**Tracked desilting robot with shore station**

**Who and why**
- Our crews clean sumps, culverts and tanks by hand. They need a tracked robot that loosens settled sludge and brings it ashore, with a station that stores it and supplies it.
- We build and repair our own field equipment. Wearing parts must come out with ordinary tools.

**Volume and maker**
- 50 sets a year.
- Steel fabrication and machine shop. No dedicated press or mould tools; no white-iron castings.

**Robot**
- Passes an opening 600 mm wide and 900 mm high; at most 1,700 mm long.
- At most 400 kg, for the site davit.
- Works in fresh water up to 20 m deep, in tanks that are full or part drained.
- Reaches 40 m from the station and travels at 12 m/min or more.
- Loosens a strip at least 350 mm wide.
- Raises its working head with 30 kg of sludge in it, and holds it there if power fails.
- No more than 50 V in the water.

**Sludge**
- Leaves through the site's 3-inch hose.
- 3 bar at low flow, and about 100 m³/h at low lift.
- Passes 15 mm stones.

**Station**
- With the robot parked and doors shut: at most 2.5 m long, 1.8 m deep and 2.2 m high.
- At most 1,700 kg filled, robot included. Two people roll it on a hard floor.
- 380 V three-phase supply, 63 A IEC 60309 inlet, 23.5 kW installed.
- Stands in the rain: IP43 for the switchgear.

**Operation**
- One operator, free to walk along the tank's edge.
- A robot whose drives have failed must be recovered from ashore over wet concrete.

## Design

## What the tank asks for

Three needs pull against each other: about 10 kW of pumping under water, no more than 50 V there, and a vehicle that passes a 600 mm opening.

- **Depth.** 20 m of water is 2 bar on every sealed wall.
- **Recovery.** The robot weighs 320 × 9.81 = 3.1 kN. With locked tracks and an assumed friction of 0.6 it needs 1.9 kN to drag.
- **Head.** About 60 kg of head and 30 kg of sludge, 290 mm ahead of the pivot, need 90 × 9.81 × 0.29 = 256 N m.

## Getting power into the water

| Choice | Option | At the brief's limits | Result |
|---|---|---|---|
| Power | Electric drives at 50 V | 10.3 kW / 50 V = 206 A; a 10% loss over 50 m needs about 72 mm² a core | Too stiff and heavy |
| | Oil from a shore power pack | Two hoses of 19 mm bore, and a 24 V cable for valves and lamps | Chosen |
| Slurry pump | Ashore, sucking | A part-drained 20 m tank needs 2 bar of suction; air gives 1 | Can't work |
| | On the robot | Pushes instead of sucking | Chosen |
| Rotor motor | Beside the drum | 350 mm of drum and a 155 mm motor make 505 mm before cheeks and bearing, against 500 mm over the tracks | Sticks out past the tracks |
| | Inside the drum | Flights sweep about 410 mm | Chosen |
| Tether | Hauled by hand | 115 kg | Too much for one operator |
| | Powered reel | Can haul the robot too, though not all the way | Chosen |

A 22 kW motor turns a 45 cm³ piston pump at 1,470 rpm, which gives about 63 l/min. At 160 bar that is 63 × 160 / 600 = 16.8 kW of oil power. Reel motor, fan and 24 V supply bring the installed power to 22 + 1.1 + 0.12 + 0.24 = 23.5 kW.

## Sharing 63 litres a minute

| Drive | Bought motor or cylinder | Gives | Needs |
|---|---|---|---|
| Each track | 250 cm³ orbital, 6 l/min | 24 rpm × 0.66 m = 15.8 m/min; 300 N m / 0.105 m = 2.9 kN | 1.3 kN for both on the 24° ramp |
| Rotor | 200 cm³ orbital, 20 l/min | 100 rpm; 250 N m / 0.115 m = 2.2 kN at the flights | Sludge strength unknown |
| Slurry pump | 19 cm³ gear motor, 57 l/min | 35 N m at 2,800 rpm, 10.3 kW | See the check |
| Head lift | 40/25 cylinder, 125 stroke | 10.3 kN × 0.142 m = 1,460 N m at the shortest lever | 256 N m |
| Reel | 1.1 kW worm gearmotor and chain, 60 × 35/15 = 140:1 | 600 N m | 1.9 kN in the tether |

A sequence valve serves tracks, rotor and lift first, at 120 bar, so a hungry slurry pump can't strand the robot. One lift cylinder is ample. A leak-free lock valve holds the head when pressure is lost.

## A dry box on a narrow hull

The valves sit in a welded box above the hull. Its lid is 10 mm thick and rests on stop rings at 18 M8 bolts. Under 2 bar it sees about 0.45 × 0.2 × 430² / 10² = 166 MPa, against 210 MPa yield for 304. Two internal ribs stiffen the floor and end walls. Four M16 tie rods hold the box down, and welded chocks take the lift cylinder's 12 kN.

The main oil lines turn too tightly on the robot for the tether's hose, whose least radius is 120 mm. There they are 20 × 2 pipe bent at 50 mm.

## Loosening and swallowing sludge

The rotor motor's flange is 132.4 mm across its ears and fits a fixed pod of 134 mm bore. The drum turns round that pod. Left- and right-hand flights feed the middle, where a duct leads up behind the hood. A cross in its port passes a ball of about 28 mm. Beyond it the impeller is recessed and leaves 39 mm in front of its vanes.

Sprocket and rotor share one hub design. At 300 N m a key flank carries 24 kN / (24 × 3 mm) = 333 MPa, more than annealed 304 can bear. Hub and key are 420 stainless hardened to 40 HRC.

## Fifty metres on a drum

The 400 mm core keeps the hoses well above their least bend radius of 120 mm. Three full layers would hold 69 m. Oil enters one end of the reel through a rotary union, and current enters the other through a slip ring. The self-locking worm serves as the brake. A friction limiter slips at about 650 N m, or 650 / 0.229 = 2.8 kN on the inner layer. A clamp on the robot takes that pull off fittings and gland.

## Fifty sets: cut, bend, turn, weld

| Pieces | Material | Process and what it asks |
|---|---|---|
| Station frame | S235 tube, 50 × 50 × 3 | Sawn, welded; mitred corners |
| Panels, cabinet | DC01 sheet | Laser and brake; bends at the edges |
| Hull, box, hood, arms | Stainless 304 | Laser and brake; flat profiles, corners relieved for welds |
| Wheels, axles, pump housing | Stainless 304 | Turned; bearing seats with shoulders |
| Hubs, cylinder tip pin | Stainless 420 | Turned, hardened |
| Sprockets | 42CrMo4 | Laser-cut, hardened |
| Pump casing, impeller | 42CrMo4 | Sand-cast with 2° draft, machined, hardened |
| Manifold | Aluminium 6061-T6 | Sawn bar, cross-drilled, hard anodised |
| Clamp jaws, wear ring | Acetal | Cut from plate and drilled; turned |
| Gaskets, skirts | NBR | Laser-cut |

Motors, valves, tracks, tether, bearings, seals, lamps, castors and switchgear are bought.

## Wires, radio and stopping

The operator carries a radio transmitter. A 16-core cable brings 24 V, trimmed to 27 V, to a terminal board in the box. Loss of radio drops the valves' supply and the main motor. The reel still works from hold-to-run buttons on the cabinet door.

## Building and servicing

1. Weld the frame; fit power pack, tank, cooler and reel.
2. Weld the hull; fit travel motors, wheels and slurry pump.
3. Fit the lift arms and cylinder, hang the tracks, then set the closed valve box on the hull.
4. Assemble the rotor in its hood. Bore the bearing cup to suit that weldment, leaving 0.3 mm of end play, and bolt the hood to the arms.
5. Bring the robot into the station, fit the cabinet and panels, couple the hoses, fill and test.

Each wheel comes off as a unit with its axle. An M16 screw tensions each track. The rotor bearing is greased from outside.

## Check against the brief

| Target | Verdict |
|---|---|
| 600 × 900 × 1,700 mm | Met: about 528 over the lifting eyes, 800 over the hoses, 1,510 long |
| Robot 400 kg | Met on the estimate of 320 kg, still to be weighed |
| 20 m depth, full or part drained | To be tested at 2 bar. The pump doesn't prime itself: water must first cover its suction, 206 mm up, and the level it then draws down to is to be tested |
| 40 m reach | Met: 50 m, less three turns kept on the drum and about 3 m at the station, is 50 − 3 × 1.44 − 3 = 42.7 m |
| 12 m/min | Met: 15.8, or 10 rpm × 1.44 m = 14.4 while the reel pays out its inner layer |
| 350 mm strip | Width met: about 410. Whether 2.2 kN loosens the buyer's sludge must be tried on samples before release |
| Head with 30 kg, held without power | Met: even 120 bar against 35 bar of return leaves 4.8 kN × 0.142 m = 680 N m, against 256; the lock valve shuts the oil in |
| 50 V in the water | Met: 27 V |
| 3-inch hose | Met: 76.1 mm pipe |
| 3 bar; 100 m³/h | 3 bar: missed while the robot works. 100 m³/h: to be tested. With the robot creeping at 3 m/min and the rotor at 40 rpm, the pump falls to about 2,550 rpm and its head to (2,550 / 2,800)² = 83%. A recessed impeller of 170 mm gives about ρu²/2 = 3.1 bar at 2,800 rpm, so only 2.6 is left: a larger impeller or more oil must be worked out first. At 100 m³/h every 10 m of hose takes about 0.45 bar, so the buyer must tell us its length |
| 15 mm stones | Met: about 28 mm |
| Station size | Met: about 2.27 × 1.62 × 1.99 m |
| 1,700 kg | Met on estimate: 1,320 kg dry plus about 150 kg of oil |
| Rolled by two people | To be tested; four 500 kg castors |
| Supply, 23.5 kW | Met: 23.5 kW, and 43 A for the main motor plus about 4 A for the rest, against 63 A |
| IP43 | Not shown: a 1 mm wire must stay out, but the door stands 2 mm off the case, with a rain lip and no gasket. A gasket must close that gap, then be tested |
| One walking operator | Met: the radio works every drive, the reel included |
| Recovery | Missed: 600 / 0.337 = 1.8 kN on the outer layer, against 1.9 kN for the robot alone. The inner layer's 2.6 kN is only just enough, since the oil-filled tether adds up to about 0.7 kN of drag at the same friction |
| Wearing parts out with ordinary tools | To be tested: wheels, rotor and impeller unbolt as units, but new bearings and seals must be pressed in |
| 50 a year | Tooling met: no dedicated press or mould tools, only sand-casting patterns for the pump. The hours per set are still to be worked out against the shop's |

I accept these trade-offs:

- Steel pump castings will wear faster than white iron.
- Each bearing cup belongs to its own hood.
- The parked robot stands about 190 mm out of the frame's rear.

## A weak haul and an open reel

The pump's low head and the cabinet's missing gasket, both in the check above, hold up the release. So do these two, which I don't accept either. The model that follows has none of the four cures yet:

- The recovery shortfall covers the last 8 m or so of tether and, with the tether's own drag, part of the middle layer. There a slow hand-lever rope puller, anchored ashore and gripping the tether, must take over from the reel, with its grip, the tether, the hose couplers and the robot's clamp tested together at the puller's overload limit.
- The reel's flanges have open windows, so hands must stay out while it turns. Sheet covers, screwed on so that the oil fittings stay within reach, must close the windows and hand holes.

design.py (build123d, millimetres) builds the pieces and their assembly, and ends with product, the parts list, where each made piece names the folder of its shop programs. Its other words: bodies: what moves as one, the first standing still; joins: how the copies of a body hold; joints: a tree, each at 0 in the pose drawn; after: joints that move first; loose: taken away before the rest moves; loops: pins that close a linkage; couples: gears, screws, belts and cables; cables: drawn only; order: each copy with the way it comes from, and how far; show: about six seconds of the product at work; bends: pressed aside as the other moves; yearly: how many are made in a year; spec: the ratings, loads, sizes and flows of such a product; drives: what moves each axis; tools: tool points with their payload. Part 1 of 9:

FILE: design.py
"""Tracked hydraulic desilting robot, parked in its shore station."""
import functools
import math

from build123d import *


PX, NX, PY, NY, PZ, NZ = (1, 0, 0), (-1, 0, 0), (0, 1, 0), (0, -1, 0), (0, 0, 1), (0, 0, -1)
SIDES = (1, -1)
CUT = Mode.SUBTRACT
STAND = (Align.CENTER, Align.CENTER, Align.MIN)


def sin(degrees):
    return math.sin(math.radians(degrees))


def cos(degrees):
    return math.cos(math.radians(degrees))


def tan(degrees):
    return math.tan(math.radians(degrees))


# Standard sizes
PITCH = {3: 0.5, 4: 0.7, 5: 0.8, 6: 1, 8: 1.25, 10: 1.5, 12: 1.75, 16: 2}  # metric coarse threads
CLEAR = {3: 3.4, 4: 4.5, 5: 5.5, 6: 6.6, 8: 9, 10: 11, 12: 13.5, 16: 17.5}  # ISO 273 medium
HEX = {3: (5.5, 2, 2.4), 4: (7, 2.8, 3.2), 6: (10, 4, 5.2), 8: (13, 5.3, 6.8), 10: (16, 6.4, 8.4), 12: (18, 7.5, 10.8), 16: (24, 10, 14.8)}  # across flats, head, nut
SOCKET = {5: (8.5, 4), 6: (10, 5), 8: (13, 6), 10: (16, 8), 12: (18, 10)}  # ISO 4762 head and key
B6204, B6205 = (20, 47, 14), (25, 52, 15)  # ball bearings: bore, outside, width
SEAL_W = 7  # DIN 3760 shaft seals
PRESS = 0.02  # an N7 seat for bearings and seals, which also stop on a shoulder
GASKET_T, GASKET_SET, STOP_RING = 2.5, 2, (13, 8.6)  # flat rubber as cut, and squeezed by a fifth onto the steel rings round its bolts
CORD, CORD_ROOM = 2, (2.6, 1.6)  # O-rings; their recess is so wide and so deep
PORT, PORT_PITCH, MAIN_PORT, MAIN_PITCH = 18, 1.5, 27, 2  # ISO 9974-1 oil ports; each stud seals on the flat face round its port
SPOT_FACES, SPOT = {PORT: 29, MAIN_PORT: 40}, 1  # those faces, and how deep they are sunk
FITTING_THREAD, FITTING_L, ELBOW_H, ELBOW_L = 15, 54, 36, 52  # at the small port; those for the main port are half as large again
MAIN = MAIN_PORT / PORT
HOSE_D, MAIN_HOSE_D = 18, 32  # DN10 and DN19
OIL_PIPE, OIL_PIPE_WALL, OIL_PIPE_R = 20, 2, 50  # where the main flow turns more tightly than a hose can
SHIM_T, SHIM_W, SHIM_TAIL = 1.5, 30, 40  # the play left between two weldments, and the slotted shim that fills it at the bolt
UNION_STUD, PIPE_STOP, PIPE_GRIP = 16, 20, 22  # ISO 8434-1 cutting-ring unions 20 S: from the port's face to the pipe's end, and on to the nut's

# Station frame: x from its left end, y from its front face, z from its underside
LENGTH, DEPTH, HEIGHT = 2200, 1200, 1750
TUBE, TUBE_WALL, TUBE_R = 50, 3, 4
HALF = TUBE / 2
CROSS_L, POST_L = DEPTH - 2 * TUBE, HEIGHT - 2 * TUBE
CASTOR_H, CASTOR_D, CASTOR_W, CASTOR_TRAIL, CASTOR_IN = 155, 125, 45, 38, 90
CASTOR_HOLES = (60, 80)
CASTOR_TURNS = (90, 0, 0, 0)  # how far each has swivelled
PAD, PAD_T = 140, 10  # castor plates
FRAME_Z = CASTOR_H + PAD_T
BAY_X = (766, LENGTH - TUBE)  # the crawler's bay
BAY_MID, BRACE_SPAN, BRACE_ANGLE, KNEE_Z = sum(BAY_X) / 2, 268, 30, 1136
POST_X = BAY_X[0] - HALF
HANGER_X = (BAY_X[0] + BRACE_SPAN - HALF, BAY_X[1] - BRACE_SPAN + HALF)
BRACE_L, HANGER_L = (BRACE_SPAN - HALF) / cos(BRACE_ANGLE), HEIGHT - TUBE - KNEE_Z
GUSSET_TOP, GUSSET_T = 1165, 4
MID_Z, SIDE_Z, REAR_Z = 985, 875, 475  # axes of the rails
FRONT_RAIL_L, REAR_RAIL_L = POST_X - HALF - TUBE, HANGER_X[0] - HALF - TUBE
REEL_Y, REEL_Z, BLOCK_H, BLOCK_BOLTS = 600, 1245, 57.2, 159  # pillow blocks UCP210
REEL_RAIL_Z = REEL_Z - BLOCK_H - HALF
REEL_RAIL_TOP = REEL_RAIL_Z + HALF
TIE_L, REAR_HANGER_L = BRACE_SPAN - TUBE, HEIGHT - TUBE - REEL_RAIL_Z + HALF
BEARER_X, CABINET_BOLTS_Y, TANK_BOLTS_Y = (150, 616), (80, 190), (345, 1115)  # under cabinet and tank
MOTOR_X, MOTOR_FEET = 390, 279  # IEC 180L
CRAWLER_X, CRAWLER_Y, GAUGE = 1432, 150, 380  # where the crawler's rear wall stands; its tracks' centres
DECK_T, DECK_X, DECK_NOTCH = 3, (POST_X, BAY_X[1] + 10), ((790, 860), 45)
ROOF_T, ROOF_RIM, ROOF_IN = 1.5, 20, 8
ROOF_DRAIN, ROOF_DRAIN_AT = 6, (135, 9)  # in its rim, from the seam and from the frame's top
BEAM_X, BEAM, BEAM_BOLTS, BEAM_END = 1500, (40, 30), 76, (110, 40, 10)
BEAM_SLEEVE, BLOCK_SLEEVE, SLEEVE_L = (16, 2.5), (22, 2), TUBE - TUBE_WALL  # keep bolts from crushing the tubes: outside, wall
ROOF_RIB, ROOF_RIB_WALL, ROOF_RIB_Y = (40, 20), 2, (330, 700)
ROOF_RIB_L = HANGER_X[1] - HANGER_X[0] - TUBE
LUG_T, LUG_HOLE, LUG_EYE = 8, 30, (35, 35)
LUG = [(0, -60), (36, -60), (36, -28, 4), (76, -28, 4), (76, 22, 8), (46, 70, 10), (0, 70, 10)]

# Panels, each with four screws into corner tabs
PANEL_T, PANEL_RIM, PANEL_GAP, PANEL_BACK = 2, 18, 2, 72
TAB, TAB_T, TAB_HOLE = 70, 8, 28
GAUGE_AT, GAUGE_HOLE, GAUGE_SCREWS = (568, 807), 70, 80
VENT_SLOTS, VENT_SLOT, VENT_PITCH, VENT_ANGLE = 4, (122, 22), 88, 46
AIR_SLOTS, AIR_SLOT, AIR_PITCH = 9, (240, 14), 36  # behind the motor's fan
INLET_AT, INLET_HOLE, INLET_SCREWS, EARTH_SCREW_X = (250, 730), 84, 85, 90  # supply inlet
INLET_BOX, INLET_BOX_T, INLET_BOX_X, INLET_BOX_SCREWS = (200, 150, 110), 4, 25, (180, 130)  # shuts in its live terminals


def st(x, y, z):
    """A point of the station."""
    return x, y, FRAME_Z + z


def cr(x, y, z):
    """A point of the crawler: x from its middle, y forward from its rear wall, z from its ground."""
    return st(CRAWLER_X + x, CRAWLER_Y + y, TUBE + DECK_T + z)


# Ramp, hinged on the front sill and held up by two chains
RAMP_W, RAMP_L, RAMP_T, RAMP_LIP, RAMP_HEM = 1200, 465, 3, 34, 30
RAMP_AXIS, RAMP_LEAN, RAMP_SHUT, RAMP_OPEN = (-15, 42), 12, 26, 102
RAMP_TUBE, RAMP_TUBE_WALL, RAMP_BORE, RAMP_BORE_L = 20, 4, 12.2, 50
RAMP_RIBS, RAMP_RIB_T, RAMP_LUG_T, RAMP_PLAY = 6, 4, 12, 0.5
RAMP_TREAD = -RAMP_TUBE / 2 - RAMP_T
RAMP_SEAT = (-12, -6, -14)  # a cradle under each track carries the tube: its front, top and chin from the axis
CATCH_D, CATCH_L, CATCH_AT = 8, 52, RAMP_L - 25
CLIP_D, CLIP_L, CLIP_HOLE, CLIP_AT, CLIP_OUT, CLIP_LEAN = 2, 41, 2.5, 47, 45, 25  # a DIN 11024 clip keeps each chain on its pin
LINK_WIRE, LINK_L, LINK_W, TAUT_LINKS, TAIL_LINKS = 5, 35, 10, 4, 5  # DIN 5685 C 5 x 35
CHAIN_X, CHAIN_RISE, CHAIN_SWING = BAY_X[0] + 54, 40, 12
CHAIN_EAR_T, CHAIN_SLACK = 8, 0.8

# Guide rollers
ROLLER_D, ROLLER_L, ROLLER_Y, ROLLER_Z = 57, 696, 12, (1168, 1303)
BRACKET_T, BRACKET_W, BRACKET_LEG, BRACKET_Z, BRACKET_BOLT = 6, 60, 56, (1133, 1362), 34
BRACKET_GAP = 10  # from a roller's end to the bracket
BRACKET_X = ROLLER_L / 2 + BRACKET_GAP  # from the bay's middle
EAR_T, EAR_L = 8, 58
EAR_Z = (BRACKET_Z[0] - EAR_T / 2, BRACKET_Z[1] + SHIM_T + EAR_T / 2)  # the bracket stands on the lower ear, and is shimmed to the upper

# Doors and locker
DOOR_T, DOOR_DEEP, DOOR_GAP = 1.5, 20, 2
HINGE_D, HINGE_L, HINGE_PIN = 10, 50, 6
HINGE_OFF = HINGE_D / 2 + 0.1
LEAF_T, LEAF_Y, LEAF_Z, LEAF_SCREWS, LEAF_SCREW_Y = 2, (-4.5, -13.5), (-8, 36), (0, 28), -8.2  # the locker's hinges are screwed to its door
LOCK_HOLE, LOCK_FLATS, LOCK_IN, LOCK_CAM = 22, 20, 45, 48
KEEPER_T, KEEPER_Y = 2, 2.5
LOCK_GRIP = DOOR_DEEP + DOOR_GAP + KEEPER_Y + KEEPER_T + 0.1
LOCKER_X, LOCKER_DEEP, LOCKER_T = (HANGER_X[1] + HALF, LENGTH - TUBE), 210, 2
LOCKER_DOOR, LOCKER_HINGE_X, LOCKER_HINGES, LOCKER_OPEN = (214, 540), LENGTH - TUBE + 10, 350, 92
LOCKER_Z = (GUSSET_TOP + HEIGHT - TUBE) / 2
REMOTE, REMOTE_AT = (165, 110, 140), (2042, 100)

# Control cabinet
CABINET_X, CABINET_Z, CABINET_DEEP = (67, 707), (MID_Z + HALF, 1690), 250
CABINET_W, CABINET_H, CABINET_T, CABINET_CAP = CABINET_X[1] - CABINET_X[0], CABINET_Z[1] - CABINET_Z[0], 1.5, 2
CABINET_MID = (sum(CABINET_X) / 2, sum(CABINET_Z) / 2)
WINDOW_X, WINDOW_H, LIP_H = (118, 672), 608, 12
WINDOW_W, WINDOW_MID = WINDOW_X[1] - WINDOW_X[0], sum(WINDOW_X) / 2
CABINET_DOOR, CABINET_HINGES, CABINET_OPEN, CABINET_WIDE = (574, 634), 560, 98, 24
CABINET_HINGE_X = WINDOW_MID - CABINET_DOOR[0] / 2 - HINGE_OFF
CABINET_GLANDS, CABINET_GLAND_Y, CABINET_GLAND = (240, 310, 380, 450, 520), 150, 32
WALL_BOLT_Y, WALL_BOLT_PITCH, WALL_SLOTS, WALL_SLOT = 100, 190, (590, 630), (20, 9)  # the case's spare fixing holes, which are blanked
PLATE_HOLE_AT, PLATE_HOLE, PLUG_RIM = (428, 1412), 20, (3, 2)
PLATE, PLATE_T, PLATE_Y, PLATE_BOLTS, BOSS_D = (548, 600), 2, 232, (524, 576), 16  # the mounting plate and its bosses
BOSS_L = CABINET_DEEP - CABINET_T - PLATE_Y - PLATE_T
RAIL_W, RAIL_H = 35, 7.5  # EN 60715 top-hat rail
ROWS = (1555, 1380, 1222, 1100)
LONG_RAIL, SHORT_RAIL, TOP_RAIL = 524, 180, 300
RAILS = [(LONG_RAIL, WINDOW_MID, z) for z in ROWS[1:]] + [(SHORT_RAIL, 232, ROWS[0]), (TOP_RAIL, 506, ROWS[0])]  # length, middle, height
DUCT, DUCT_PITCH, LONG_DUCT, TOP_DUCT, UPRIGHT_DUCT = (30, 50), 20, 540, 290, 160
DUCTS = [(LONG_DUCT, WINDOW_MID, z, 0) for z in (1470, 1294, 1154)] + [(TOP_DUCT, 500, 1631, 0), (UPRIGHT_DUCT, 339, 1566, 90)]
BREAKER, SUPPLY, FUSE, MODULE, TRANSFORMER = (80, 104, 72), (63, 125, 113), (18, 78, 64), (36, 78, 72), (112, 66, 92)  # width, height, depth
CONTACTOR, SOCKET_RELAY, RECEIVER, RELAY, SMALL_CONTACTOR = (68, 98, 108), (32, 104, 58), (170, 94, 58), (19.6, 72, 62), (44, 60, 82)
OVERLOAD, SMALL_OVERLOAD, TERMINALS = (86, 58, 84), (64, 56, 82), (98, 42, 42)
RELAYS, RELAY_X, RELAY_PITCH = 14, 163, 20
BUTTON_HOLE, BUTTON_X, BUTTON_PITCH, BUTTON_Z = 22.5, -25, (125, 80), 78  # IEC 60947-5-1; from the door's middle
STRIP_H, STRIP_L, STRIP_SLOT, STRIP_PITCH = 10, (230, 115), (8, 3), 40  # two strips stand on the door's back, and its wires are tied to them
STRIPS_AT = ((BUTTON_X, BUTTON_PITCH[1] / 2 - BUTTON_Z, 0), (-255, -82, 90))  # their middles, and how they lie
EARTH_STUD, EARTH_COLLAR, EARTH_LUG = (6, 16), (7.5, 1), (6.5, 12, 0.8)  # ISO 13918 weld stud, DIN 46234 lug
EARTH_BAR_AT, EARTH_BAR, EARTH_BAR_FOOT, EARTH_BAR_SCREWS, EARTH_WAYS, EARTH_PITCH = (360, 1128), (54, 9, 12), 1.5, 66, 6, 9
PHASE_WIRE, LOOP_R = 6, 19  # 10 mm2, as is the earth
AERIAL_AT, AERIAL = (HANGER_X[0], 1085), (30, 170)  # in the open bay, outside the steel cabinet

# Reel: z along its axis from the bay's middle
REEL_FLANGE, REEL_DISC_T, RIM_R, RIM_D, RIM_WALL, SPOKES, SPOKE_W, SPOKE_SPAN = 383, 8, 408, 25, 2, 6, 50, (215, 360)
CORE_D, CORE_T, CORE_SLOT, CORE_SLOT_Z = 400, 3, (170, 24), 270  # the slot's length and angle
CORE_L = 2 * REEL_FLANGE - REEL_DISC_T
STUB_D, STUB_Z, STUB_BORE, STUB_THREAD = 50, (365, 570), 25, 24
STUB_FLANGE, STUB_BOLTS, STUB_FACE = (100, 10), 80, REEL_FLANGE + REEL_DISC_T / 2
BLOCK_Z = HANGER_X[1] - BAY_MID
BLOCK_FOOT, BLOCK_HUB, BLOCK_RING = (206, 60, 21), (113, 38), (62.5, -19, 32.6)  # UCP210
TETHER_D, TETHER_TURNS, TOP_TURNS = 58, 13, (1, 2, 6, 7, 9, 11)
TETHER_PITCH = TETHER_D - 1

# Reel drive
CHAIN_P, CHAIN_ROLLER, CHAIN_INSIDE, CHAIN_PLATE, CHAIN_RUN = 19.05, 12.07, 11.7, (15, 3.6), 22  # ISO 606 12B-1; pitches in the taut run
WHEEL_TEETH, PINION_TEETH, TOOTH_W, CHAIN_Z = 35, 15, 11, 499
WHEEL_HUB_SIZE, PINION_HUB_SIZE, CHAIN_TAKE_UP = (84, 62), (62, 35), 14
WHEEL_R, PINION_R = [CHAIN_P / 2 / sin(180 / n) for n in (WHEEL_TEETH, PINION_TEETH)]
CHAIN_CENTRES = math.hypot(CHAIN_RUN * CHAIN_P, WHEEL_R - PINION_R)
CHAIN_TANGENT = math.degrees(math.acos((WHEEL_R - PINION_R) / CHAIN_CENTRES))  # from the line of centres to the first roller
REEL_KEY, REEL_KEY_SEAT, REEL_KEY_Z = (14, 9, 63), 5.5, CHAIN_Z + 28
DRIVE_SHELF_T, WORM_X, WORM_H, WORM_FEET, WORM_BODY, WORM_SHAFT, WORM_OFFSET = 10, 2051, 86, (90, 120), (112, 160), 28, 75  # NMRV 075
SHELF_TOP = REEL_RAIL_TOP + DRIVE_SHELF_T
WORM_Z = SHELF_TOP + WORM_H
WORM_Y = REEL_Y + math.sqrt(CHAIN_CENTRES ** 2 - (WORM_Z - REEL_Z) ** 2)
UNION_D, UNION_L, UNION_NECK, UNION_PORTS, UNION_FOOT = 90, 130, 16, (50, 104), 80  # the slip ring has the same outline
SWIVEL_PIN, SWIVEL_BUSH, SWIVEL_SEAT = (10, 20, 13), (24, 30, 2), 24  # torque stops: shoulder and thread; the rubber's hole and collar; the plate round it
SWIVEL_GAP = (SWIVEL_PIN[1] - DRIVE_SHELF_T) / 2  # from the plate to the case's foot, and to the pin's head
OUTLET_HEAD_SIZE, OUTLET_HEAD_PITCH = (100, 46, 70), 56
INNER_PIPE, UNION_SOCKET, HEAD_SOCKET = (16, 1.5), (22, 40), (16, 30)  # the pressure runs inside it, the return round it; the sockets have O-rings
INNER_PIPE_Z = (STUB_Z[0] - HEAD_SOCKET[1] + 0.5, STUB_Z[1] + UNION_SOCKET[1] - 0.5)
SCREEN_T, SCREEN_TOP, SCREEN_PLAY, SCREEN_GLAND_Y, SCREEN_GLAND_Z = 1.5, HEIGHT - 30, 4, (250, 305), 1670  # screen and tray keep hands from the chain
TRAY_Y, TRAY_Z, TRAY_HOLE, SHELF_FRONT = (LOCKER_DEEP + 6, 944), 1120, 24, WORM_Y - 95
TORQUE_ARM_TOP = REEL_RAIL_TOP - 6
UNION_DROP, SLIP_DROP = [REEL_Z - top - SWIVEL_GAP for top in (TORQUE_ARM_TOP, SHELF_TOP)]  # from the reel's axis to their feet

# Power pack: z along the motor's shaft from its flange
PACK_Y, MOTOR_H, MOTOR_NOSE, MOTOR_SHAFT, MOTOR_FLANGE, MOTOR_FOOT_T, MOTOR_L = 520, 180, 110, 48, (350, 300, 250, 15), 22, 610  # IEC 180L B35
FEET_Y = (PACK_Y + 121, PACK_Y + 121 + MOTOR_FEET)
BED, BUFFER = (60, 380, 15), (60, 30)
PACK_Z = TUBE + BED[2] + BUFFER[1] + MOTOR_H
BELL_L, OIL_PUMP, SAE_B, OIL_PUMP_NOSE, OIL_PORT_Z, LEAK_PORT_Z = 190, (130, 150, 210), (101.6, 146, 16), 46, 160, 190
TANK_X, TANK_Y, TANK_H, TANK_T, TANK_FOOT, TANK_TOP_T = (83, 683), (385, 1075), 430, 3, 55, 5  # 175 l, filled with 140 l of VG 32
TANK_Z, TANK_W, TANK_L = MID_Z + HALF, TANK_X[1] - TANK_X[0], TANK_Y[1] - TANK_Y[0]
HATCH, HATCH_T, HATCH_BOLTS, HATCH_OPENING = (340, 440), 10, (310, 410), (280, 380)
FILTER_AT, FILTER_BOLTS, BREATHER_AT, LEAK_AT, SUCTION_AT = (40, 110), 116, (-80, 130), (45, -110), (-120, -150)  # from the tank's middle
SUCTION = 2  # the suction fittings are twice the small ones
TANK_SOCKET_D, TANK_SOCKET_Z, TANK_SEAL = (50, 60), (-3, 12), (PORT * SUCTION, 46, 2)  # the outlet's socket: spigot and collar, its ends, its bonded seal
COCK_AT, COCK_L, COCK_THREAD, DROP_Z = (-120, 250), 80, 10, 120  # the drain cock; the returns end under the oil, at DROP_Z
BREATHER_THREAD = 36
SIGHT, SIGHT_Z, SIGHT_BOLTS, SIGHT_WINDOW = (40, 170, 22), 310, 127, (200, 50)
COOLER, COOLER_AT, COOLER_BOLTS = (200, 66, 420), (875, 105), 140
COOLER_WAYS = ((-60, 30), (-60, COOLER[2] - 30), (0, 30))  # x and z of its ports: from the reel, to the filter, from the relief block
RELIEF_X, RELIEF_Y, RELIEF_Z, RELIEF_PLATE_T = (724, 784), (80, 190), (490, 640), 6
VENT_COIL_X, VENT_COIL = 38, (30, 60)

# Crawler chassis: x from its middle, y forward from the valve box's rear wall, z from its ground
HULL_X, HULL_Y, HULL_Z, HULL_T, WELD_RELIEF = 126, (-100, 880), (45, 300), 6, 10
HULL_IN, HULL_STEP, HULL_NOSE = HULL_X - HULL_T, (600, 680), 225
FLOOR_T, STERN_T, HAND_HOLE, HAND_HOLES_Y, HAND_HOLE_Z = 5, 4, (200, 90), (190, 430), 185
BULKHEAD_Y, BULKHEAD_T, DRAIN, DRAIN_Y = 590, 10, (160, 40), 800
BELLY_HOLES_Y, NOTCH_Y, NOTCH_Z = (190, 510), (60, 270), 260  # let a spanner reach the manifold's nuts, from below and over the tracks
SADDLE_T, SADDLE_IN, SADDLE_OUT, SADDLE_EAR = 12, 45, 16, 22  # the two plates that carry the valve box
BOX_L, BOX_FLOOR = 570, HULL_Z[1] + SADDLE_T
CHOCK, CHOCK_X, CHOCK_PLAY = (30, 15), 100, 0.5  # blocks at the box's ends, which take the lift cylinder's force
STUD_X, STUD_OUT, STUD_TOP, STUD_L = 152, 38, 540, 260

# Tracks and running gear
TRACK_W, TRACK_PITCH, TRACK_LINKS, TEETH = 120, 60, 39, 11
TRACK_IN, TRACK_OUT, AXLE_Z, GUIDE_H = 97, 115, 130, 15  # radii round a wheel: inner face, carcass, tread
WHEELBASE = (TRACK_LINKS - TEETH) * TRACK_PITCH / 2
SPROCKET_Y, SPROCKET_T, SPROCKET_TIP, TOOTH = -30, 12, 113, (26, 12)  # a track that is taken up fully clears the lowered head
IDLER_Y, IDLER_TRAVEL = SPROCKET_Y + WHEELBASE, 40
ROAD_D, ROAD_Y = 110, (155, 340, 525)
ROAD_Z = AXLE_Z - TRACK_IN + ROAD_D / 2
WHEEL_HUB, WHEEL_L, WHEEL_RIM, IDLER_HOLES = 62, 70, 26, (8, 132, 32)
TRACK_X = GAUGE / 2
SKIRT_X, SKIRT_T, SKIRT_Y, SKIRT_Z = 236, 6, (110, 865), (62, 165)  # the plate outside the rollers
AXLE_L, AXLE_THREAD, SEAL_D = SKIRT_X - HULL_X, 22, 25
SEAL_LAND = SEAL_D - 0.04  # h8, and slides into the fork
BEARING_IN = WHEEL_L / 2 - SEAL_W - B6204[2]  # from a wheel's middle to its bearings
BEARING_OUT = BEARING_IN + B6204[2]
AXLE_CORD, AXLE_RING, AXLE_GROOVE, AXLE_GROOVE_Z = 1.5, 17.5, (17.7, 2), 36  # the collar squeezes this O-ring by a fifth
SLEEVE_WALL, SLINGER = 1, (4.6, 0.8)  # a cassette seal's running face, and its shield: how much smaller than the case, and how thick
FORK_T, FORK_R, FORK_W, FORK_GAP, FORK_REACH = 6, 9, 50, WHEEL_L + 2, 112
TENSION_Y, TENSION_BAR, TENSION_L, SPANNER_SLOT = 659, (50, 20), 80, (60, 40)  # the bolt runs 22 forward and 23 back, more than the idler's slots
SAE_PILOT, SAE_SPAN, SAE_EAR, SAE_FLANGE = 82.5, 106.4, 26, 13  # SAE A, two bolts
ORBIT_D, ORBIT_SHAFT, ORBIT_NOSE, ORBIT_SHOULDER, TRAVEL_L = 86, 25, 55, 12, 160
ORBIT_PORTS, ORBIT_FACE = (-80, -120), 44
KEY, KEY_SEAT, KEY_WAY, KEY_Z = (8, 7, 32), 4, 3.3, 34  # DIN 6885 on a shaft of 25
MOUNT_X, MOUNT_D, MOUNT_T, MOUNT_BOLTS, PILLAR_D, MOTOR_HOLE = 164, 160, 12, 136, 18, 100
HUB_D, HUB_L, HUB_FLANGE, HUB_FLANGE_Z, HUB_BOLTS = 45, 44, 90, (20, 30), 68
HUB_PIN = (10, 20)  # two spring pins between the bolts carry the torque: 5.6 kN each at 380 N m, a quarter of what shears them
WASHER_D, WASHER_T, LOCK_WASHER = 32, 4, (8.7, 13.5, 2)

# Slurry pump: z along its shaft from the bulkhead's front face, the outlet toward -y
PUMP_Z, CASING_D, CASING_BORE, CASING_BOLTS = 170, 226, 190, 208
BACK_T, BACK_SPIGOT, CASING_FRONT, CASING_WALL, CASING_DRAFT = 14, 22, 114, 10, 2
CASING_GASKET_T, CASING_JOINT, CASING_SEAT = 1, 0.8, BACK_SPIGOT  # the spigot bottoms when the gasket is squeezed by a fifth
CASING_THREAD, CAST_STOCK, CAST_FILLET = 18, 3, 2.5
SUCTION_D, SUCTION_BORE, SUCTION_END = 89, 72, 160  # spigots for a hose of 3.5 inch
OUTLET_X, OUTLET_Z, OUTLET_D, OUTLET_BORE, OUTLET_TOP = 68, 70, 86, 70, 128
OUTLET_FLANGE, OUTLET_FLANGE_T = (100, 110, 26), 14
IMPELLER_D, IMPELLER_Z, IMPELLER_HUB, VANES, VANE_T, VANE_TOP = 170, (30, 38, 70), 62, 6, 10, 65
BACK_VANE_R, BACK_VANE_T, BACK_VANE_TIP = (27, 82), 8, BACK_SPIGOT + 1  # they spin the slurry behind the disc, which leaves 0.5 kN of its 3 kN of thrust
FACE_SEAL, FACE_SEAL_END = 40, 47  # EN 12756 seat for a shaft of 25
PUMP_SHAFT_END, PUMP_THREAD, SMALL_KEY, SMALL_SEAT, SMALL_WAY = 20, 18, (6, 6, 20), 3.5, 2.8  # DIN 6885
CARTRIDGE_D, CARTRIDGE_L, CARTRIDGE_FLANGE, CARTRIDGE_BOLTS, CARTRIDGE_PILOT, OIL_ROOM = 80, 110, (118, 12), 100, 60, 40
PUMP_BEARINGS, PUMP_SEAL, PILOT_L, FILL_Z, FILLER = (-45, -95), -29, 6, -18, (8, 8, 1)  # the filler's thread: diameter, length, pitch
ADAPTOR_D, ADAPTOR_END, ADAPTOR_BOLTS, ADAPTOR_FLOOR = 130, -165, 68, 12
BONDED_SEAL, BOLT_SEAL = (6, 11, 1), (8, 14, 1)
COUPLING_D, COUPLING_Z, GEAR_NOSE, GEAR_BODY, GEAR_PORT_Y = 36, (-158, -100), 34, (104, 104, 107), -20
SMALL_KEYS_Z = (58, -116, -144)
PIPE_D, PIPE_WALL, PIPE_R, PIPE_TOP, PIPE_END, PIPE_FLANGE_T = 76.1, 3.2, 152, 755, 432, 10  # 3 inch pipe
PIPE_FOOT, PIPE_WASHER, BEAD = PUMP_Z + OUTLET_TOP + GASKET_SET, (10.5, 20, GASKET_SET), (80, 6)
STAY_Z, STAY_T, STAY_W, STAY_BOLT_Y = 500, 6, 44, 594

# Head, in the crawler's y and z
PIVOT, PIVOT_D, PIVOT_SPIGOT, LIFT = (820, 170), 25, 20, (-10, 30)  # on the pump's axis, so that the suction hose takes one plain bend
PIVOT_BOSS = (32, 52, 18)  # through the hull, outside it, length
BUSH_D, BUSH_L, BUSH_FLANGE, BUSH_PRESS = 32, 20, (39, 3.5), 0.05  # ISO 2795
ARM_X, ARM_T, ARM_EYE, ARM_Z, ARM_KNEE, ARM_END = 116, 15, 26, (258, 340), (915, 950), 1163
ARM_IN, CARRIER_T, CARRIER_FRONT_T, CARRIER_BACK = ARM_X - ARM_T, 8, 12, 965
RAM_FOOT, RAM_TIP, RAM_CLOSED, RAM_STROKE, RAM_PIN, RAM_EYE = (609, 363), (1033, 303), 330, 125, 20, (40, 25)  # the stroke's ends stop the lift
RAM_PORTS, RAM_FACE, PIN_THREAD = (54, 197), 42, 14
RAM_LENGTH = math.dist(RAM_FOOT, RAM_TIP)
LIFT_LUG_X, LIFT_LUG_T, FOOT_LUG_X = 38, 10, RAM_EYE[1] / 2 + 0.5
UPRIGHT_Y, UPRIGHT_Z, UPRIGHT_T, UPRIGHT_LEG, UPRIGHT_HOLES = 1000, (360, 530), 6, 25, (116, 80)
HOOD_Y, HOOD_Z, HOOD_LIP, HOOD_T, HOOD_NOSE, HOOD_X = (980, 1235), (40, 253), 180, 4, 45, 232
CHEEK_T, CHEEK_LOW, CHEEK_RIM = 6, 22, 6
CLEAT_X, CLEAT_T, CLEAT_TOP, CLEAT_BOLTS, CLEAT_BOLT_Z, SIDE_BOLT = ARM_X + SHIM_T, 6, 335, 78, 312, (1090, 296)
NOZZLE_W, NOZZLE_Y, NOZZLE_Z = 160, 940, (CHEEK_LOW, 192)  # leads down the hood's back, and draws under its edge, 40 off the floor
PORT_Z, PORT_BAR, STUB_PIPE, STUB_L, STUB_WALL, CUFF_L = 140, 8, 88.9, 54, 3.2, 38
STUB_RISE, SUCTION_HOSE_D = 14, 101  # the stub aims at the pivot
FLAP_W, FLAP_PITCH, FLAP_Z, FLAP_T, FLAP_BOLTS, FLAP_BOLT_Z, FLAP_STRIP = NOZZLE_W - 4 * HOOD_T, 157, (8, 70), 5, 90, 56, (25, 3)
ROTOR_AT, DRUM_D, DRUM_WALL, DRUM_X, DRUM_DISC_T, DRUM_END_X = (1110, 120), 160, 4, (-229, 187), 10, -185
DRUM_L = (DRUM_X[1] - DRUM_X[0] - DRUM_DISC_T) / 2
FLIGHT_R, FLIGHT_IN, FLIGHT_T, FLIGHT_TILT, FLIGHT_STEP, FLIGHT_NOTCHES = 115, 82, 6, 10, 34, (5, 14, 10)
FLIGHT_ROWS = ((-205, 1, 6), (163, -1, 5))  # first segment, hand, count: both feed the middle
POD_X, POD_D, POD_WALL, POD_FLANGE, POD_BOLTS, ROTOR_MOTOR_L, ROTOR_PORTS = 26, 140, 3, 184, 162, 155, 40
ANGLE_H, ANGLE_L, ANGLE_THREAD, HOSE_END_L = 30, 24, 11, 48  # short elbow adaptors, which turn past each other, and the hose ends on them
POD_HOLE, POD_L, HOSE_X = 28, HOOD_X + 2 * CHEEK_T - 1 - POD_X, POD_X + ROTOR_MOTOR_L + ANGLE_H  # a hose's nut passes the hole
RING_SEAT, RING_PIN = DRUM_D - 2 * DRUM_WALL + 2, (4, 8)  # two spring pins keep the wear ring when cold water shrinks it
RING_L, CUP_D, CUP_FLANGE, CUP_BOLTS, CUP_BEARING_X = 20, 70, 110, 90, -234
END_PLAY, CUP_FITTING = 0.3, 1.7  # the rotor's play; each cup's seat is bored to its welded head, up to so much deeper or shallower
CUP_SEAT_X = CUP_BEARING_X - END_PLAY
JOURNAL_D, NIPPLE = 30, (6, 6.5)  # under the rotor's cassette seal; the thread of its grease nipple

# Valve box, in the crawler's x, y and z
BOX_X, BOX_KNEE, BOX_TOP, BOX_SLOPE, BOX_T, BOX_R, BOX_END_T = 245, 465, 592, 20, 5, 7.5, 6
BOX_NECK = BOX_X - (BOX_TOP - BOX_KNEE) * tan(BOX_SLOPE)
LID, RIM_T, LID_T, LID_OPENING = (460, 630), 10, 10, (380, 546)
RIB_X, RIB_T, RIB_FLOOR, RIB_WALL, RIB_TIE = 115, 8, 65, 30, 45  # with them the box bears 2 bar from outside, and the lift cylinder's pull
LID_BOLTS, LID_COUNTS = (430, 600), (5, 6)
ENTRY_Z, ENTRY_NUT, TETHER_GLAND_X, TETHER_GLAND = 558, 26, -88, 25
HEAD_LINES = [(x, z) for x in (196, -75) for z in (452, 492)]  # rotor and lift, through the front wall
CLAW_Z, CLAW_T, CLAW_W, CLAW_OUT, CLAW_WEB = 407, 10, 76, 68, (8, 88)
CLAW_WEB_X = STUD_X - CLAW_W / 2 + CLAW_WEB[0] / 2
EYE_Y, EYE_Z, EYE_LEAN, EYE, EYE_HOLE = (60, 510), 490, 14, (70, 84, 8), 36
GUARD_W, GUARD_Y, GUARD_Z, GUARD_T, GUARD_ARM = 115, (-245, -150), (450, 562), 5, 45
GUARD_X, FLARE_L, FLARE_ANGLE, GUARD_LIP, LIP_ANGLE = -6, 24, 28, 44, 40
CLAMP_W, CLAMP_L, CLAMP_BAR_T, CLAMP_COVER_T = GUARD_W - 2 * GUARD_T - 0.2, 40, 12, 6  # takes the tether's pull off the fittings and the gland
CLAMP_AT, CLAMP_TILT, CLAMP_JAW = (-195, 511), 30, (104, 20, 20)  # a jaw's width, length and height
CLAMP_SEATS = ((-23, MAIN_HOSE_D - 1), (23, MAIN_HOSE_D - 1), (-48, 13))  # x and bore, a millimetre under its hose or cable
LAMP_X, LAMP_Y, LAMP_Z, LAMP_D, LAMP_L, LAMP_FOOT, SHELF_T = 180, 672, 635, 68, 92, 50, 8
LAMP_GLAND_AT, LAMP_GLAND = (135, 556), 16

# Manifold and valves: z from the manifold's underside
MANIFOLD_W, MANIFOLD_Y, MANIFOLD_H = 160, (60, 385), 100  # every way meets its gallery beyond the end ports' threads
MANIFOLD_Z = BOX_FLOOR + BOX_T + GASKET_SET
MANIFOLD_BOLTS = [(s * 66, y) for s in SIDES for y in (74, 160, 260, 371)]
WELL = (104, 80, 246)  # the floor's opening: width, from, to
GALLERY_X, GALLERY_Z, GALLERY_D, SIDE_PORT_Z = 30, 55, 19, 80
PUMP_VALVE_Y, VALVE_YS, WORK_PORT_X, MAIN_WORK_X = 105, (175, 227, 279, 331), 22, 30  # right track, left track, rotor, lift
MAIN_WAY, TRACK_WAY, SEQUENCE_H = (35.5, 46), (25, 49), 50  # a slanted way starts at this x, and meets its valve's at this z
SIZE_6 = {"screws": [(21.5, 15.5), (21.5, -15.5), (-19, 16.25), (-19, -16.25)], "screw": 5, "way": 7, "slanted": 6.2, "work": (8.75, 0), "pressure": (0, 10.4), "tank": (0, -10.4),
    "body": (68, 46, 42)}  # ISO 4401-03: no mouth in the face is longer than 7.5
SIZE_10 = {"screws": [(x, y) for x in (27, -27) for y in (23, -23)], "screw": 6, "way": 11, "slanted": 9.3, "work": (10.3, -1.6), "pressure": (0, -16.7), "tank": (23.8, 9.5),
    "body": (100, 70, 60)}  # ISO 4401-05: no mouth in the face is longer than 11.2
HOLDING_VALVE = (80, 46, 40)  # the sandwich under the lift's valve
RETURN_RELIEF_Y, RETURN_RELIEF, RETURN_WAY = 142, (24, 48), 11  # under the tank gallery, in the floor's opening
VALVE_STATIONS = [(PUMP_VALVE_Y, SIZE_10)] + [(y, SIZE_6) for y in VALVE_YS]
BOARD, BOARD_AT, BOARD_HOLES, BOARD_T, BOARD_POST = (140, 64), (-168, 130), (130, 54), 2, (14, 50)  # it stands clear of any bilge
BOARD_WAYS, BOARD_PITCH, BOARD_ROW = 11, 11, 22  # screw terminals for nine coils and two lamps
FEED_BEND_Y = 500  # where the feed pipes turn back

# Quick couplers of the tether, in the station's x, y and z
COUPLER_ENDS, COUPLER_L, COUPLER_SWING = (((1533, -150, 418), (1890, -150, 470)), ((1549, -140, 368), (1898, -140, 368))), 356, 75


# Features that many pieces share


def on(at, z=PZ, x=None):
    """A place whose z axis points along z."""
    return Location(Plane(at, x_dir=x or (PY if abs(z[0]) == 1 else PX), z_dir=z))


def point(place, x=0, y=0, z=0):
    """Where a point of a placed piece lies."""
    return [round(v, 3) for v in (place * Pos(x, y, z)).position]


def way(place, direction=PZ):
    """Where a direction of a placed piece points."""
    return [round(v, 5) for v in (place * Pos(*direction)).position - place.position]


def ring_of(count, circle, z=0, start=0):
    """Evenly spaced points on a pitch circle."""
    return [(circle / 2 * cos(start + 360 * k / count), circle / 2 * sin(start + 360 * k / count), z) for k in range(count)]


def grid_of(dx, dy, z=0):
    """The four corners of a centred rectangle."""
    return [(sx * dx / 2, sy * dy / 2, z) for sx in SIDES for sy in SIDES]


def block(xs, ys, zs, mode=Mode.ADD):
    with Locations((min(xs), min(ys), min(zs))):
        Box(*[max(span) - min(span) for span in (xs, ys, zs)], align=Align.MIN, mode=mode)


def about(size, middle=0):
    return middle - size / 2, middle + size / 2


def rod(at, along, d, length, mode=Mode.ADD):
    with Locations(on(at, along)):
        Cylinder(d / 2, length, align=STAND, mode=mode)


def bore(points, along, d, length):
    with Locations(*[on(at, along) for at in points]):
        Cylinder(d / 2, length, align=STAND, mode=CUT)


def drill(points, along, d, depth):
    """Blind holes that end in the drill's point."""
    bore(points, along, d, depth)
    with Locations(*[on(at, along) * Pos(0, 0, depth) for at in points]):
        Cone(d / 2, 0, d / 2 / tan(59), align=STAND, mode=CUT)


def core(d, pitch=None):
    """The tapping drill."""
    return round(d - (pitch or PITCH[d]), 1)


def tap(points, along, d, depth, pitch=None):
    """Blind threads, drilled three pitches deeper."""
    drill(points, along, core(d, pitch), depth + 3 * (pitch or PITCH[d]))
    bore(points, along, d, depth)


def hexagon(at, along, flats, length, mode=Mode.ADD):
    with BuildSketch(Plane(on(at, along))) as section:
        RegularPolygon(flats / 2, 6, major_radius=False)
    extrude(section.sketch, length, mode=mode)


def outline(*corners, plane=Plane.XY):
    """A sketch through corners (x, y), or (x, y, radius) where they are rounded."""
    with BuildSketch(plane) as sketch:
        Polygon(*[corner[:2] for corner in corners], align=None)
        for x, y, *radius in corners:
            if radius:
                fillet(sketch.vertices().sort_by_distance((x, y, 0))[0], radius[0])
    return sketch.sketch


def rounded(width, height, radius, plane=Plane.XY):
    with BuildSketch(plane) as sketch:
        RectangleRounded(width, height, radius)
    return sketch.sketch


def slots(points, length, width, angle=0, plane=Plane.XY):
    with BuildSketch(plane) as sketch:
        with Locations(*points):
            SlotOverall(length, width, rotation=angle)
    return sketch.sketch


def oval(d, span, ear, plane=Plane.XY):
    """A two-bolt flange along x: a round middle, and tangents to an ear at each end."""
    lean = math.degrees(math.asin((d - ear) / span))
    with BuildSketch(plane) as sketch:
        Circle(d / 2)
        with Locations((span / 2, 0), (-span / 2, 0)):
            Circle(ear / 2)
        half = [(d / 2 * sin(lean), d / 2 * cos(lean)), (span / 2 + ear / 2 * sin(lean), ear / 2 * cos(lean))]
        half += [(x, -y) for x, y in half[::-1]]
        Polygon(*half, *[(-x, -y) for x, y in half], align=None)
    return sketch.sketch


def folded(path, t, radius, plane=Plane.XY):
    """The section of a bent sheet that lies to the left of path; radius is the inside one, or one for each bend."""
    path = [Vector(*p) for p in path]
    lefts = [(b - a).normalized().rotate(Axis.Z, 90) for a, b in zip(path, path[1:])]
    radii = radius if isinstance(radius, tuple) else (radius,) * (len(path) - 2)
    near, far = [tuple(path[0])[:2]], [tuple(path[0] + lefts[0] * t)[:2]]
    for corner, a, b, r in zip(path[1:], lefts, lefts[1:], radii):
        inward = a.cross(b).Z > 0
        across = corner + (a + b) * (t / (1 + a.dot(b)))
        near.append((corner.X, corner.Y, r + t if inward else r))
        far.append((across.X, across.Y, r if inward else r + t))
    return outline(*near, tuple(path[-1])[:2], tuple(path[-1] + lefts[-1] * t)[:2], *far[::-1], plane=plane)


def pan(width, height, depth, t, back=None):
    """A sheet on z = 0 with four flanges folded up, which end short of its corners by back."""
    bend = 2 * t
    block(about(width - 2 * bend), about(height - 2 * bend), (0, t))
    for plane, across, along in ((Plane.XZ, width, height), (Plane.YZ, height, width)):
        path = [(-across / 2, depth), (-across / 2, 0), (across / 2, 0), (across / 2, depth)]
        extrude(folded(path, t, t, plane), along / 2 - (back or bend), both=True)


def chamfered(profile):
    """The corners (diameter, z) of a turned section; one given as (diameter, z, c) is chamfered by c."""
    plain, corners = [Vector(d / 2, z) for d, z, *_ in profile], []
    for k, (_, _, *c) in enumerate(profile):
        ends = [plain[k] + (plain[j % len(plain)] - plain[k]).normalized() * c[0] for j in (k - 1, k + 1)] if c else [plain[k]]
        corners += [(round(2 * p.X, 4), round(p.Y, 4)) for p in ends]
    return corners


def turn(profile, mode=Mode.ADD):
    revolve(outline(*[(d / 2, z) for d, z in chamfered(profile)], plane=Plane.XZ), Axis.Z, mode=mode)


def sleeve(inside, outside, length, c=0.5):
    """The section of a plain bush."""
    return [(inside, 0, c), (outside, 0, c), (outside, length, c), (inside, length, c)]


def cord_recess(d, z, inward):
    """The corners of a bore's mouth that takes an O-ring, from the bore outward."""
    wide, floor = d + 2 * CORD_ROOM[0], z + inward * CORD_ROOM[1]
    return [(d, floor, 0.3), (wide, floor), (wide, z)]


def box_tube(length, start=0, end=0, width=None, height=None, wall=None):
    """Rectangular tube along x, mitred across its width."""
    width, height, wall = width or TUBE, height or TUBE, wall or TUBE_WALL
    with BuildSketch(Plane.YZ.offset(-width)) as section:
        RectangleRounded(width, height, TUBE_R)
        RectangleRounded(width - 2 * wall, height - 2 * wall, TUBE_R - wall, mode=CUT)
    extrude(section.sketch, length + 2 * width)
    cuts = [(-width * tan(start), -width), (length - width * tan(end), -width), (length + width * tan(end), width), (width * tan(start), width)]
    extrude(outline(*cuts), height, both=True, mode=Mode.INTERSECT)


def pipe(d, wall, length):
    rod((0, 0, 0), PZ, d, length)
    bore([(0, 0, 0)], PZ, d - 2 * wall, length)


def bent_pipe(d, wall, radius, *corners):
    """Rises along z from the origin, and runs through corners (x, z)."""
    with BuildLine(Plane.XZ) as path:
        FilletPolyline((0, 0), *corners, radius=radius)
    with BuildSketch() as section:
        Circle(d / 2)
        Circle(d / 2 - wall, mode=CUT)
    sweep(section.sketch, path.wire())


def keyway(d, width, depth, zs):
    """A hub's keyway to DIN 6885, toward +x."""
    block((0, d / 2 + depth), about(width), zs, CUT)


def key_seat(d, width, depth, length, z):
    """A shaft's keyway to DIN 6885, toward +x."""
    extrude(slots([(0, z)], length, width, 90, Plane.YZ.offset(d / 2 - depth)), d, mode=CUT)


# Places that pieces and joints share

STATION, CRAWLER = Pos(st(0, 0, 0)), Pos(cr(0, 0, 0))
FACES_Y = (HALF, DEPTH - HALF)
CORNERS = [(x, y) for y in (CASTOR_IN, DEPTH - CASTOR_IN) for x in (CASTOR_IN, LENGTH - CASTOR_IN)]
CASTORS = [Pos(x, y, CASTOR_H) * Rot(0, 0, angle) for (x, y), angle in zip(CORNERS, CASTOR_TURNS)]
CROSS_TUBES = [(x, HALF) for x in (HALF, *about(MOTOR_FEET, MOTOR_X), POST_X, HANGER_X[0], *about(GAUGE, CRAWLER_X), HANGER_X[1], LENGTH - HALF)]
CROSS_TUBES += [(x, SIDE_Z) for x in (HALF, LENGTH - HALF)] + [(x, HEIGHT - HALF) for x in (HALF, *HANGER_X, LENGTH - HALF)]


def opening(inward, across, heights):
    """The width, height and middle of an opening in the frame's skin; its x runs along the face, its z inward."""
    a, z = sum(across) / 2, sum(heights) / 2
    at = {PY: (a, 0, z), NY: (a, DEPTH, z), PX: (0, a, z), NX: (LENGTH, a, z)}[inward]
    return across[1] - across[0], heights[1] - heights[0], on(st(*at), inward)


GAUGE_OPENING = opening(PY, (TUBE, POST_X - HALF), (TUBE, MID_Z - HALF))
VENT_OPENING = opening(PY, (BAY_X[0], HANGER_X[0] - HALF), (GUSSET_TOP, HEIGHT - TUBE))
REAR_OPENINGS = [opening(NY, (TUBE, HANGER_X[0] - HALF), (a + HALF, b - HALF)) for a, b in ((HALF, REAR_Z), (REAR_Z, MID_Z), (MID_Z, HEIGHT - HALF))]
SIDE_OPENINGS = [opening(inward, (TUBE, DEPTH - TUBE), (a + HALF, b - HALF)) for inward in (PX, NX) for a, b in ((HALF, SIDE_Z), (SIDE_Z, HEIGHT - HALF))]
DRIVE_OPENING = opening(NY, (HANGER_X[1] + HALF, LENGTH - TUBE), (REEL_RAIL_TOP, HEIGHT - TUBE))
TABS = [middle * Pos(sx * w / 2, sy * h / 2) * Rot(0, 0, 90 * k) for w, h, middle in (GAUGE_OPENING, VENT_OPENING, *REAR_OPENINGS, *SIDE_OPENINGS, DRIVE_OPENING) for k,
    (sx, sy) in enumerate(((-1, -1), (1, -1), (1, 1), (-1, 1)))]
PROUD = Pos(0, 0, -PANEL_T)

GAUGE_PLACE = on(st(GAUGE_AT[0], -PANEL_T, GAUGE_AT[1]), NY)
INLET_PLACE = on(st(INLET_AT[0], DEPTH + PANEL_T, INLET_AT[1]), PY)
INLET_BOX_PLACE = INLET_PLACE * on((INLET_BOX_X, 0, -PANEL_T), NZ)
INLET_GLAND = INLET_PLACE * on((0, 0, -PANEL_T - INLET_BOX[2]), NZ)
RAMP = Pos(st(BAY_MID, *RAMP_AXIS)) * Rot(90 + RAMP_LEAN, 0, 0)  # y up the ramp, z to its underside
CATCH_PINS = [RAMP * on((-s * (RAMP_W / 2 - RAMP_RIB_T), CATCH_AT, 0), (-s, 0, 0), (0, cos(CLIP_LEAN), -sin(CLIP_LEAN))) for s in SIDES]
CATCH = Vector(point(RAMP, 0, CATCH_AT))
CHAIN_SPAN = TAUT_LINKS * LINK_L - CATCH_D - CHAIN_SLACK  # from pin to pin
ANCHOR_Y, ANCHOR_Z = CATCH.Y + CHAIN_SPAN * cos(CHAIN_RISE), CATCH.Z + CHAIN_SPAN * sin(CHAIN_RISE)
ANCHORS = [Pos(BAY_MID - s * (BAY_MID - CHAIN_X), ANCHOR_Y, ANCHOR_Z) * Rot(CHAIN_RISE, 0, 0) for s in SIDES]  # the chain runs along -y
BRACKETS = [on(st(BAY_MID - s * BRACKET_X, ROLLER_Y, 0), PZ, (-s, 0, 0)) for s in SIDES]  # x toward the hanger
ROLLERS = [on(st(BAY_MID, ROLLER_Y, z), PX) for z in ROLLER_Z]


def door_place(hinge_x, z, width, hand, angle):
    """A door's middle on its outer face, z inward; hand is 1 if it hangs on its left edge."""
    return Pos(st(hinge_x, -HINGE_OFF, z)) * Rot(0, 0, -hand * angle) * on((hand * (width / 2 + HINGE_OFF), HINGE_OFF - DOOR_GAP - DOOR_DEEP, 0), PY, (hand, 0, 0))


LOCKER_PLACE = door_place(LOCKER_HINGE_X, LOCKER_Z, LOCKER_DOOR[0], -1, LOCKER_OPEN)
LOCKER_LOCK = LOCKER_PLACE * on((LOCKER_DOOR[0] / 2 - LOCK_IN, 0, 0), NZ)
LOCKER_HINGE_PLACES = [on(st(LOCKER_HINGE_X, -HINGE_OFF, z)) for z in about(LOCKER_HINGES, LOCKER_Z)]
LOCKER_LEAVES = [place * Rot(0, 0, LOCKER_OPEN) for place in LOCKER_HINGE_PLACES]
LEAF_HOLES = [leaf * on((-HINGE_OFF, LEAF_SCREW_Y, z), PX) for leaf in LOCKER_LEAVES for z in LEAF_SCREWS]  # on the door's flange
CABINET = on(st(CABINET_MID[0], 0, CABINET_MID[1]))
CABINET_PLACE = door_place(CABINET_HINGE_X, CABINET_MID[1], CABINET_DOOR[0], 1, CABINET_OPEN)
CABINET_LOCK = CABINET_PLACE * on((CABINET_DOOR[0] / 2 - LOCK_IN, 0, 0), NZ)
CABINET_HINGE_PLACES = [on(st(CABINET_HINGE_X, -HINGE_OFF, z)) for z in about(CABINET_HINGES, CABINET_MID[1])]
PLATE_PLACE = on(st(WINDOW_MID, PLATE_Y, CABINET_MID[1]), NY)
GLANDS = [on(st(x, CABINET_GLAND_Y, CABINET_Z[0]), NZ) for x in CABINET_GLANDS]
MAINS_GLAND, MOTOR_GLAND, PACK_GLAND, DRIVE_GLAND, REEL_GLAND = GLANDS
WALL_BOLTS = [on((-CABINET_W / 2, WALL_BOLT_Y, k * WALL_BOLT_PITCH), NX) for k in (-1, 0, 1)]
WALL_PLUGS = [on((x, CABINET_DEEP - CABINET_T, z), NY, PZ) for x, z, _ in grid_of(*WALL_SLOTS)]
PLATE_SCREWS = [(x + s * (length / 2 - 8), z) for length, x, z in RAILS for s in SIDES]
DUCT_SCREWS = [(x + s * (length / 2 - 40) * cos(angle), z + s * (length / 2 - 40) * sin(angle)) for length, x, z, angle in DUCTS for s in SIDES]


def on_plate(x, z, out=0):
    return on(st(x, PLATE_Y - out, z), NY)


def on_rail(x, row):
    return on_plate(x, ROWS[row], RAIL_H)


def on_door(column, row):
    """A button's place on the door's outer face."""
    return CABINET_PLACE * on((BUTTON_X + column * BUTTON_PITCH[0], -BUTTON_Z - row * BUTTON_PITCH[1], 0), NZ)


BREAKER_AT, SUPPLY_AT, TRANSFORMER_AT, SOCKET_AT, RECEIVER_AT = on_rail(198, 0), on_rail(280, 0), on_rail(572, 0), on_rail(386, 1), on_rail(540, 1)
FUSES_AT, MODULES_AT = [on_rail(378 + k * FUSE[0], 0) for k in range(3)], [on_rail(x, 0) for x in (443, 481)]
CONTACTORS_AT, SMALL_CONTACTORS_AT = [on_rail(185 + 73 * k, 1) for k in range(3)], [on_rail(518 + 47 * k, 2) for k in range(3)]
RELAYS_AT, CONTROL_RELAY_AT = [on_rail(RELAY_X + k * RELAY_PITCH, 2) for k in range(RELAYS)], on_rail(466, 2)
OVERLOADS_AT, SMALL_OVERLOADS_AT, TERMINALS_AT = [on_rail(x, 3) for x in (188, 280)], [on_rail(x, 3) for x in (545, 613)], on_rail(447, 3)
RED_LAMP, GREEN_LAMPS = on_door(0, 2), [on_door(-1, 1), on_door(0, 1), on_door(1, 1), on_door(1, 0)]
BUTTONS, STOP_BUTTON = [on_door(-1, 0), on_door(0, 0), on_door(0, -1), on_door(1, -1)], on_door(-1, -1)
BEHIND = on((0, 0, -DOOR_T), NZ)
STRIPS = [CABINET_PLACE * Pos(x, y, DOOR_T) * Rot(0, 0, angle) for x, y, angle in STRIPS_AT]
EARTH_BAR_PLACE, EARTH_BAR_HOLES = on_plate(*EARTH_BAR_AT), [(x, EARTH_BAR_AT[1]) for x in about(EARTH_BAR_SCREWS, EARTH_BAR_AT[0])]
# earth: weld studs for the cabinet, the two ends of the door's strap and the frame, and a screw through the inlet's panel
EARTH_SCREW = INLET_PLACE * Pos(EARTH_SCREW_X, 0, 0)
EARTHS = [on(st(200, 90, CABINET_Z[0] + CABINET_CAP), PZ, PY), on(st(110, 40, CABINET_Z[0] + CABINET_CAP)), CABINET_PLACE * on((-240, 250, DOOR_T), PZ, NX),
          on(st(460, TUBE, MID_Z), PY), EARTH_SCREW * on((0, 0, EARTH_COLLAR[1] - PANEL_T - HEX[6][2]), NZ, NY)]
REEL = on(st(BAY_MID, REEL_Y, REEL_Z), PX)
REEL_ENDS = [on(st(BAY_MID, REEL_Y, REEL_Z), (s, 0, 0), PZ) for s in SIDES]  # x up, z outward
BLOCKS = [end * Pos(0, 0, BLOCK_Z) for end in REEL_ENDS]
CHAIN_PLANE = REEL * Pos(0, 0, CHAIN_Z) * Rot(0, 0, math.degrees(math.asin((WORM_Z - REEL_Z) / CHAIN_CENTRES)))
CHAIN_WHEEL, PINION = [CHAIN_PLANE * Pos(x, 0, 0) * Rot(0, 0, CHAIN_TANGENT) for x in (0, CHAIN_CENTRES)]
WORM = Pos(st(WORM_X, WORM_Y, WORM_Z))
SLIP_RING, UNION = [end * Pos(0, 0, STUB_Z[1]) for end in REEL_ENDS]
SWIVEL_FEET = [place * on((-drop, 0, UNION_FOOT), NX) for place, drop in ((UNION, UNION_DROP), (SLIP_RING, SLIP_DROP))]
UNION_PORT_PLACES = [UNION * on((0, s * UNION_D / 2, z), (0, s, 0), NX) for s, z in zip(SIDES, UNION_PORTS)]
OUTLET_HEAD = REEL_ENDS[1] * on((0, 0, STUB_Z[0]), NZ)
OUTLET_HEAD_PORTS = [OUTLET_HEAD * Pos(x, 0, OUTLET_HEAD_SIZE[2]) for x in about(OUTLET_HEAD_PITCH)]
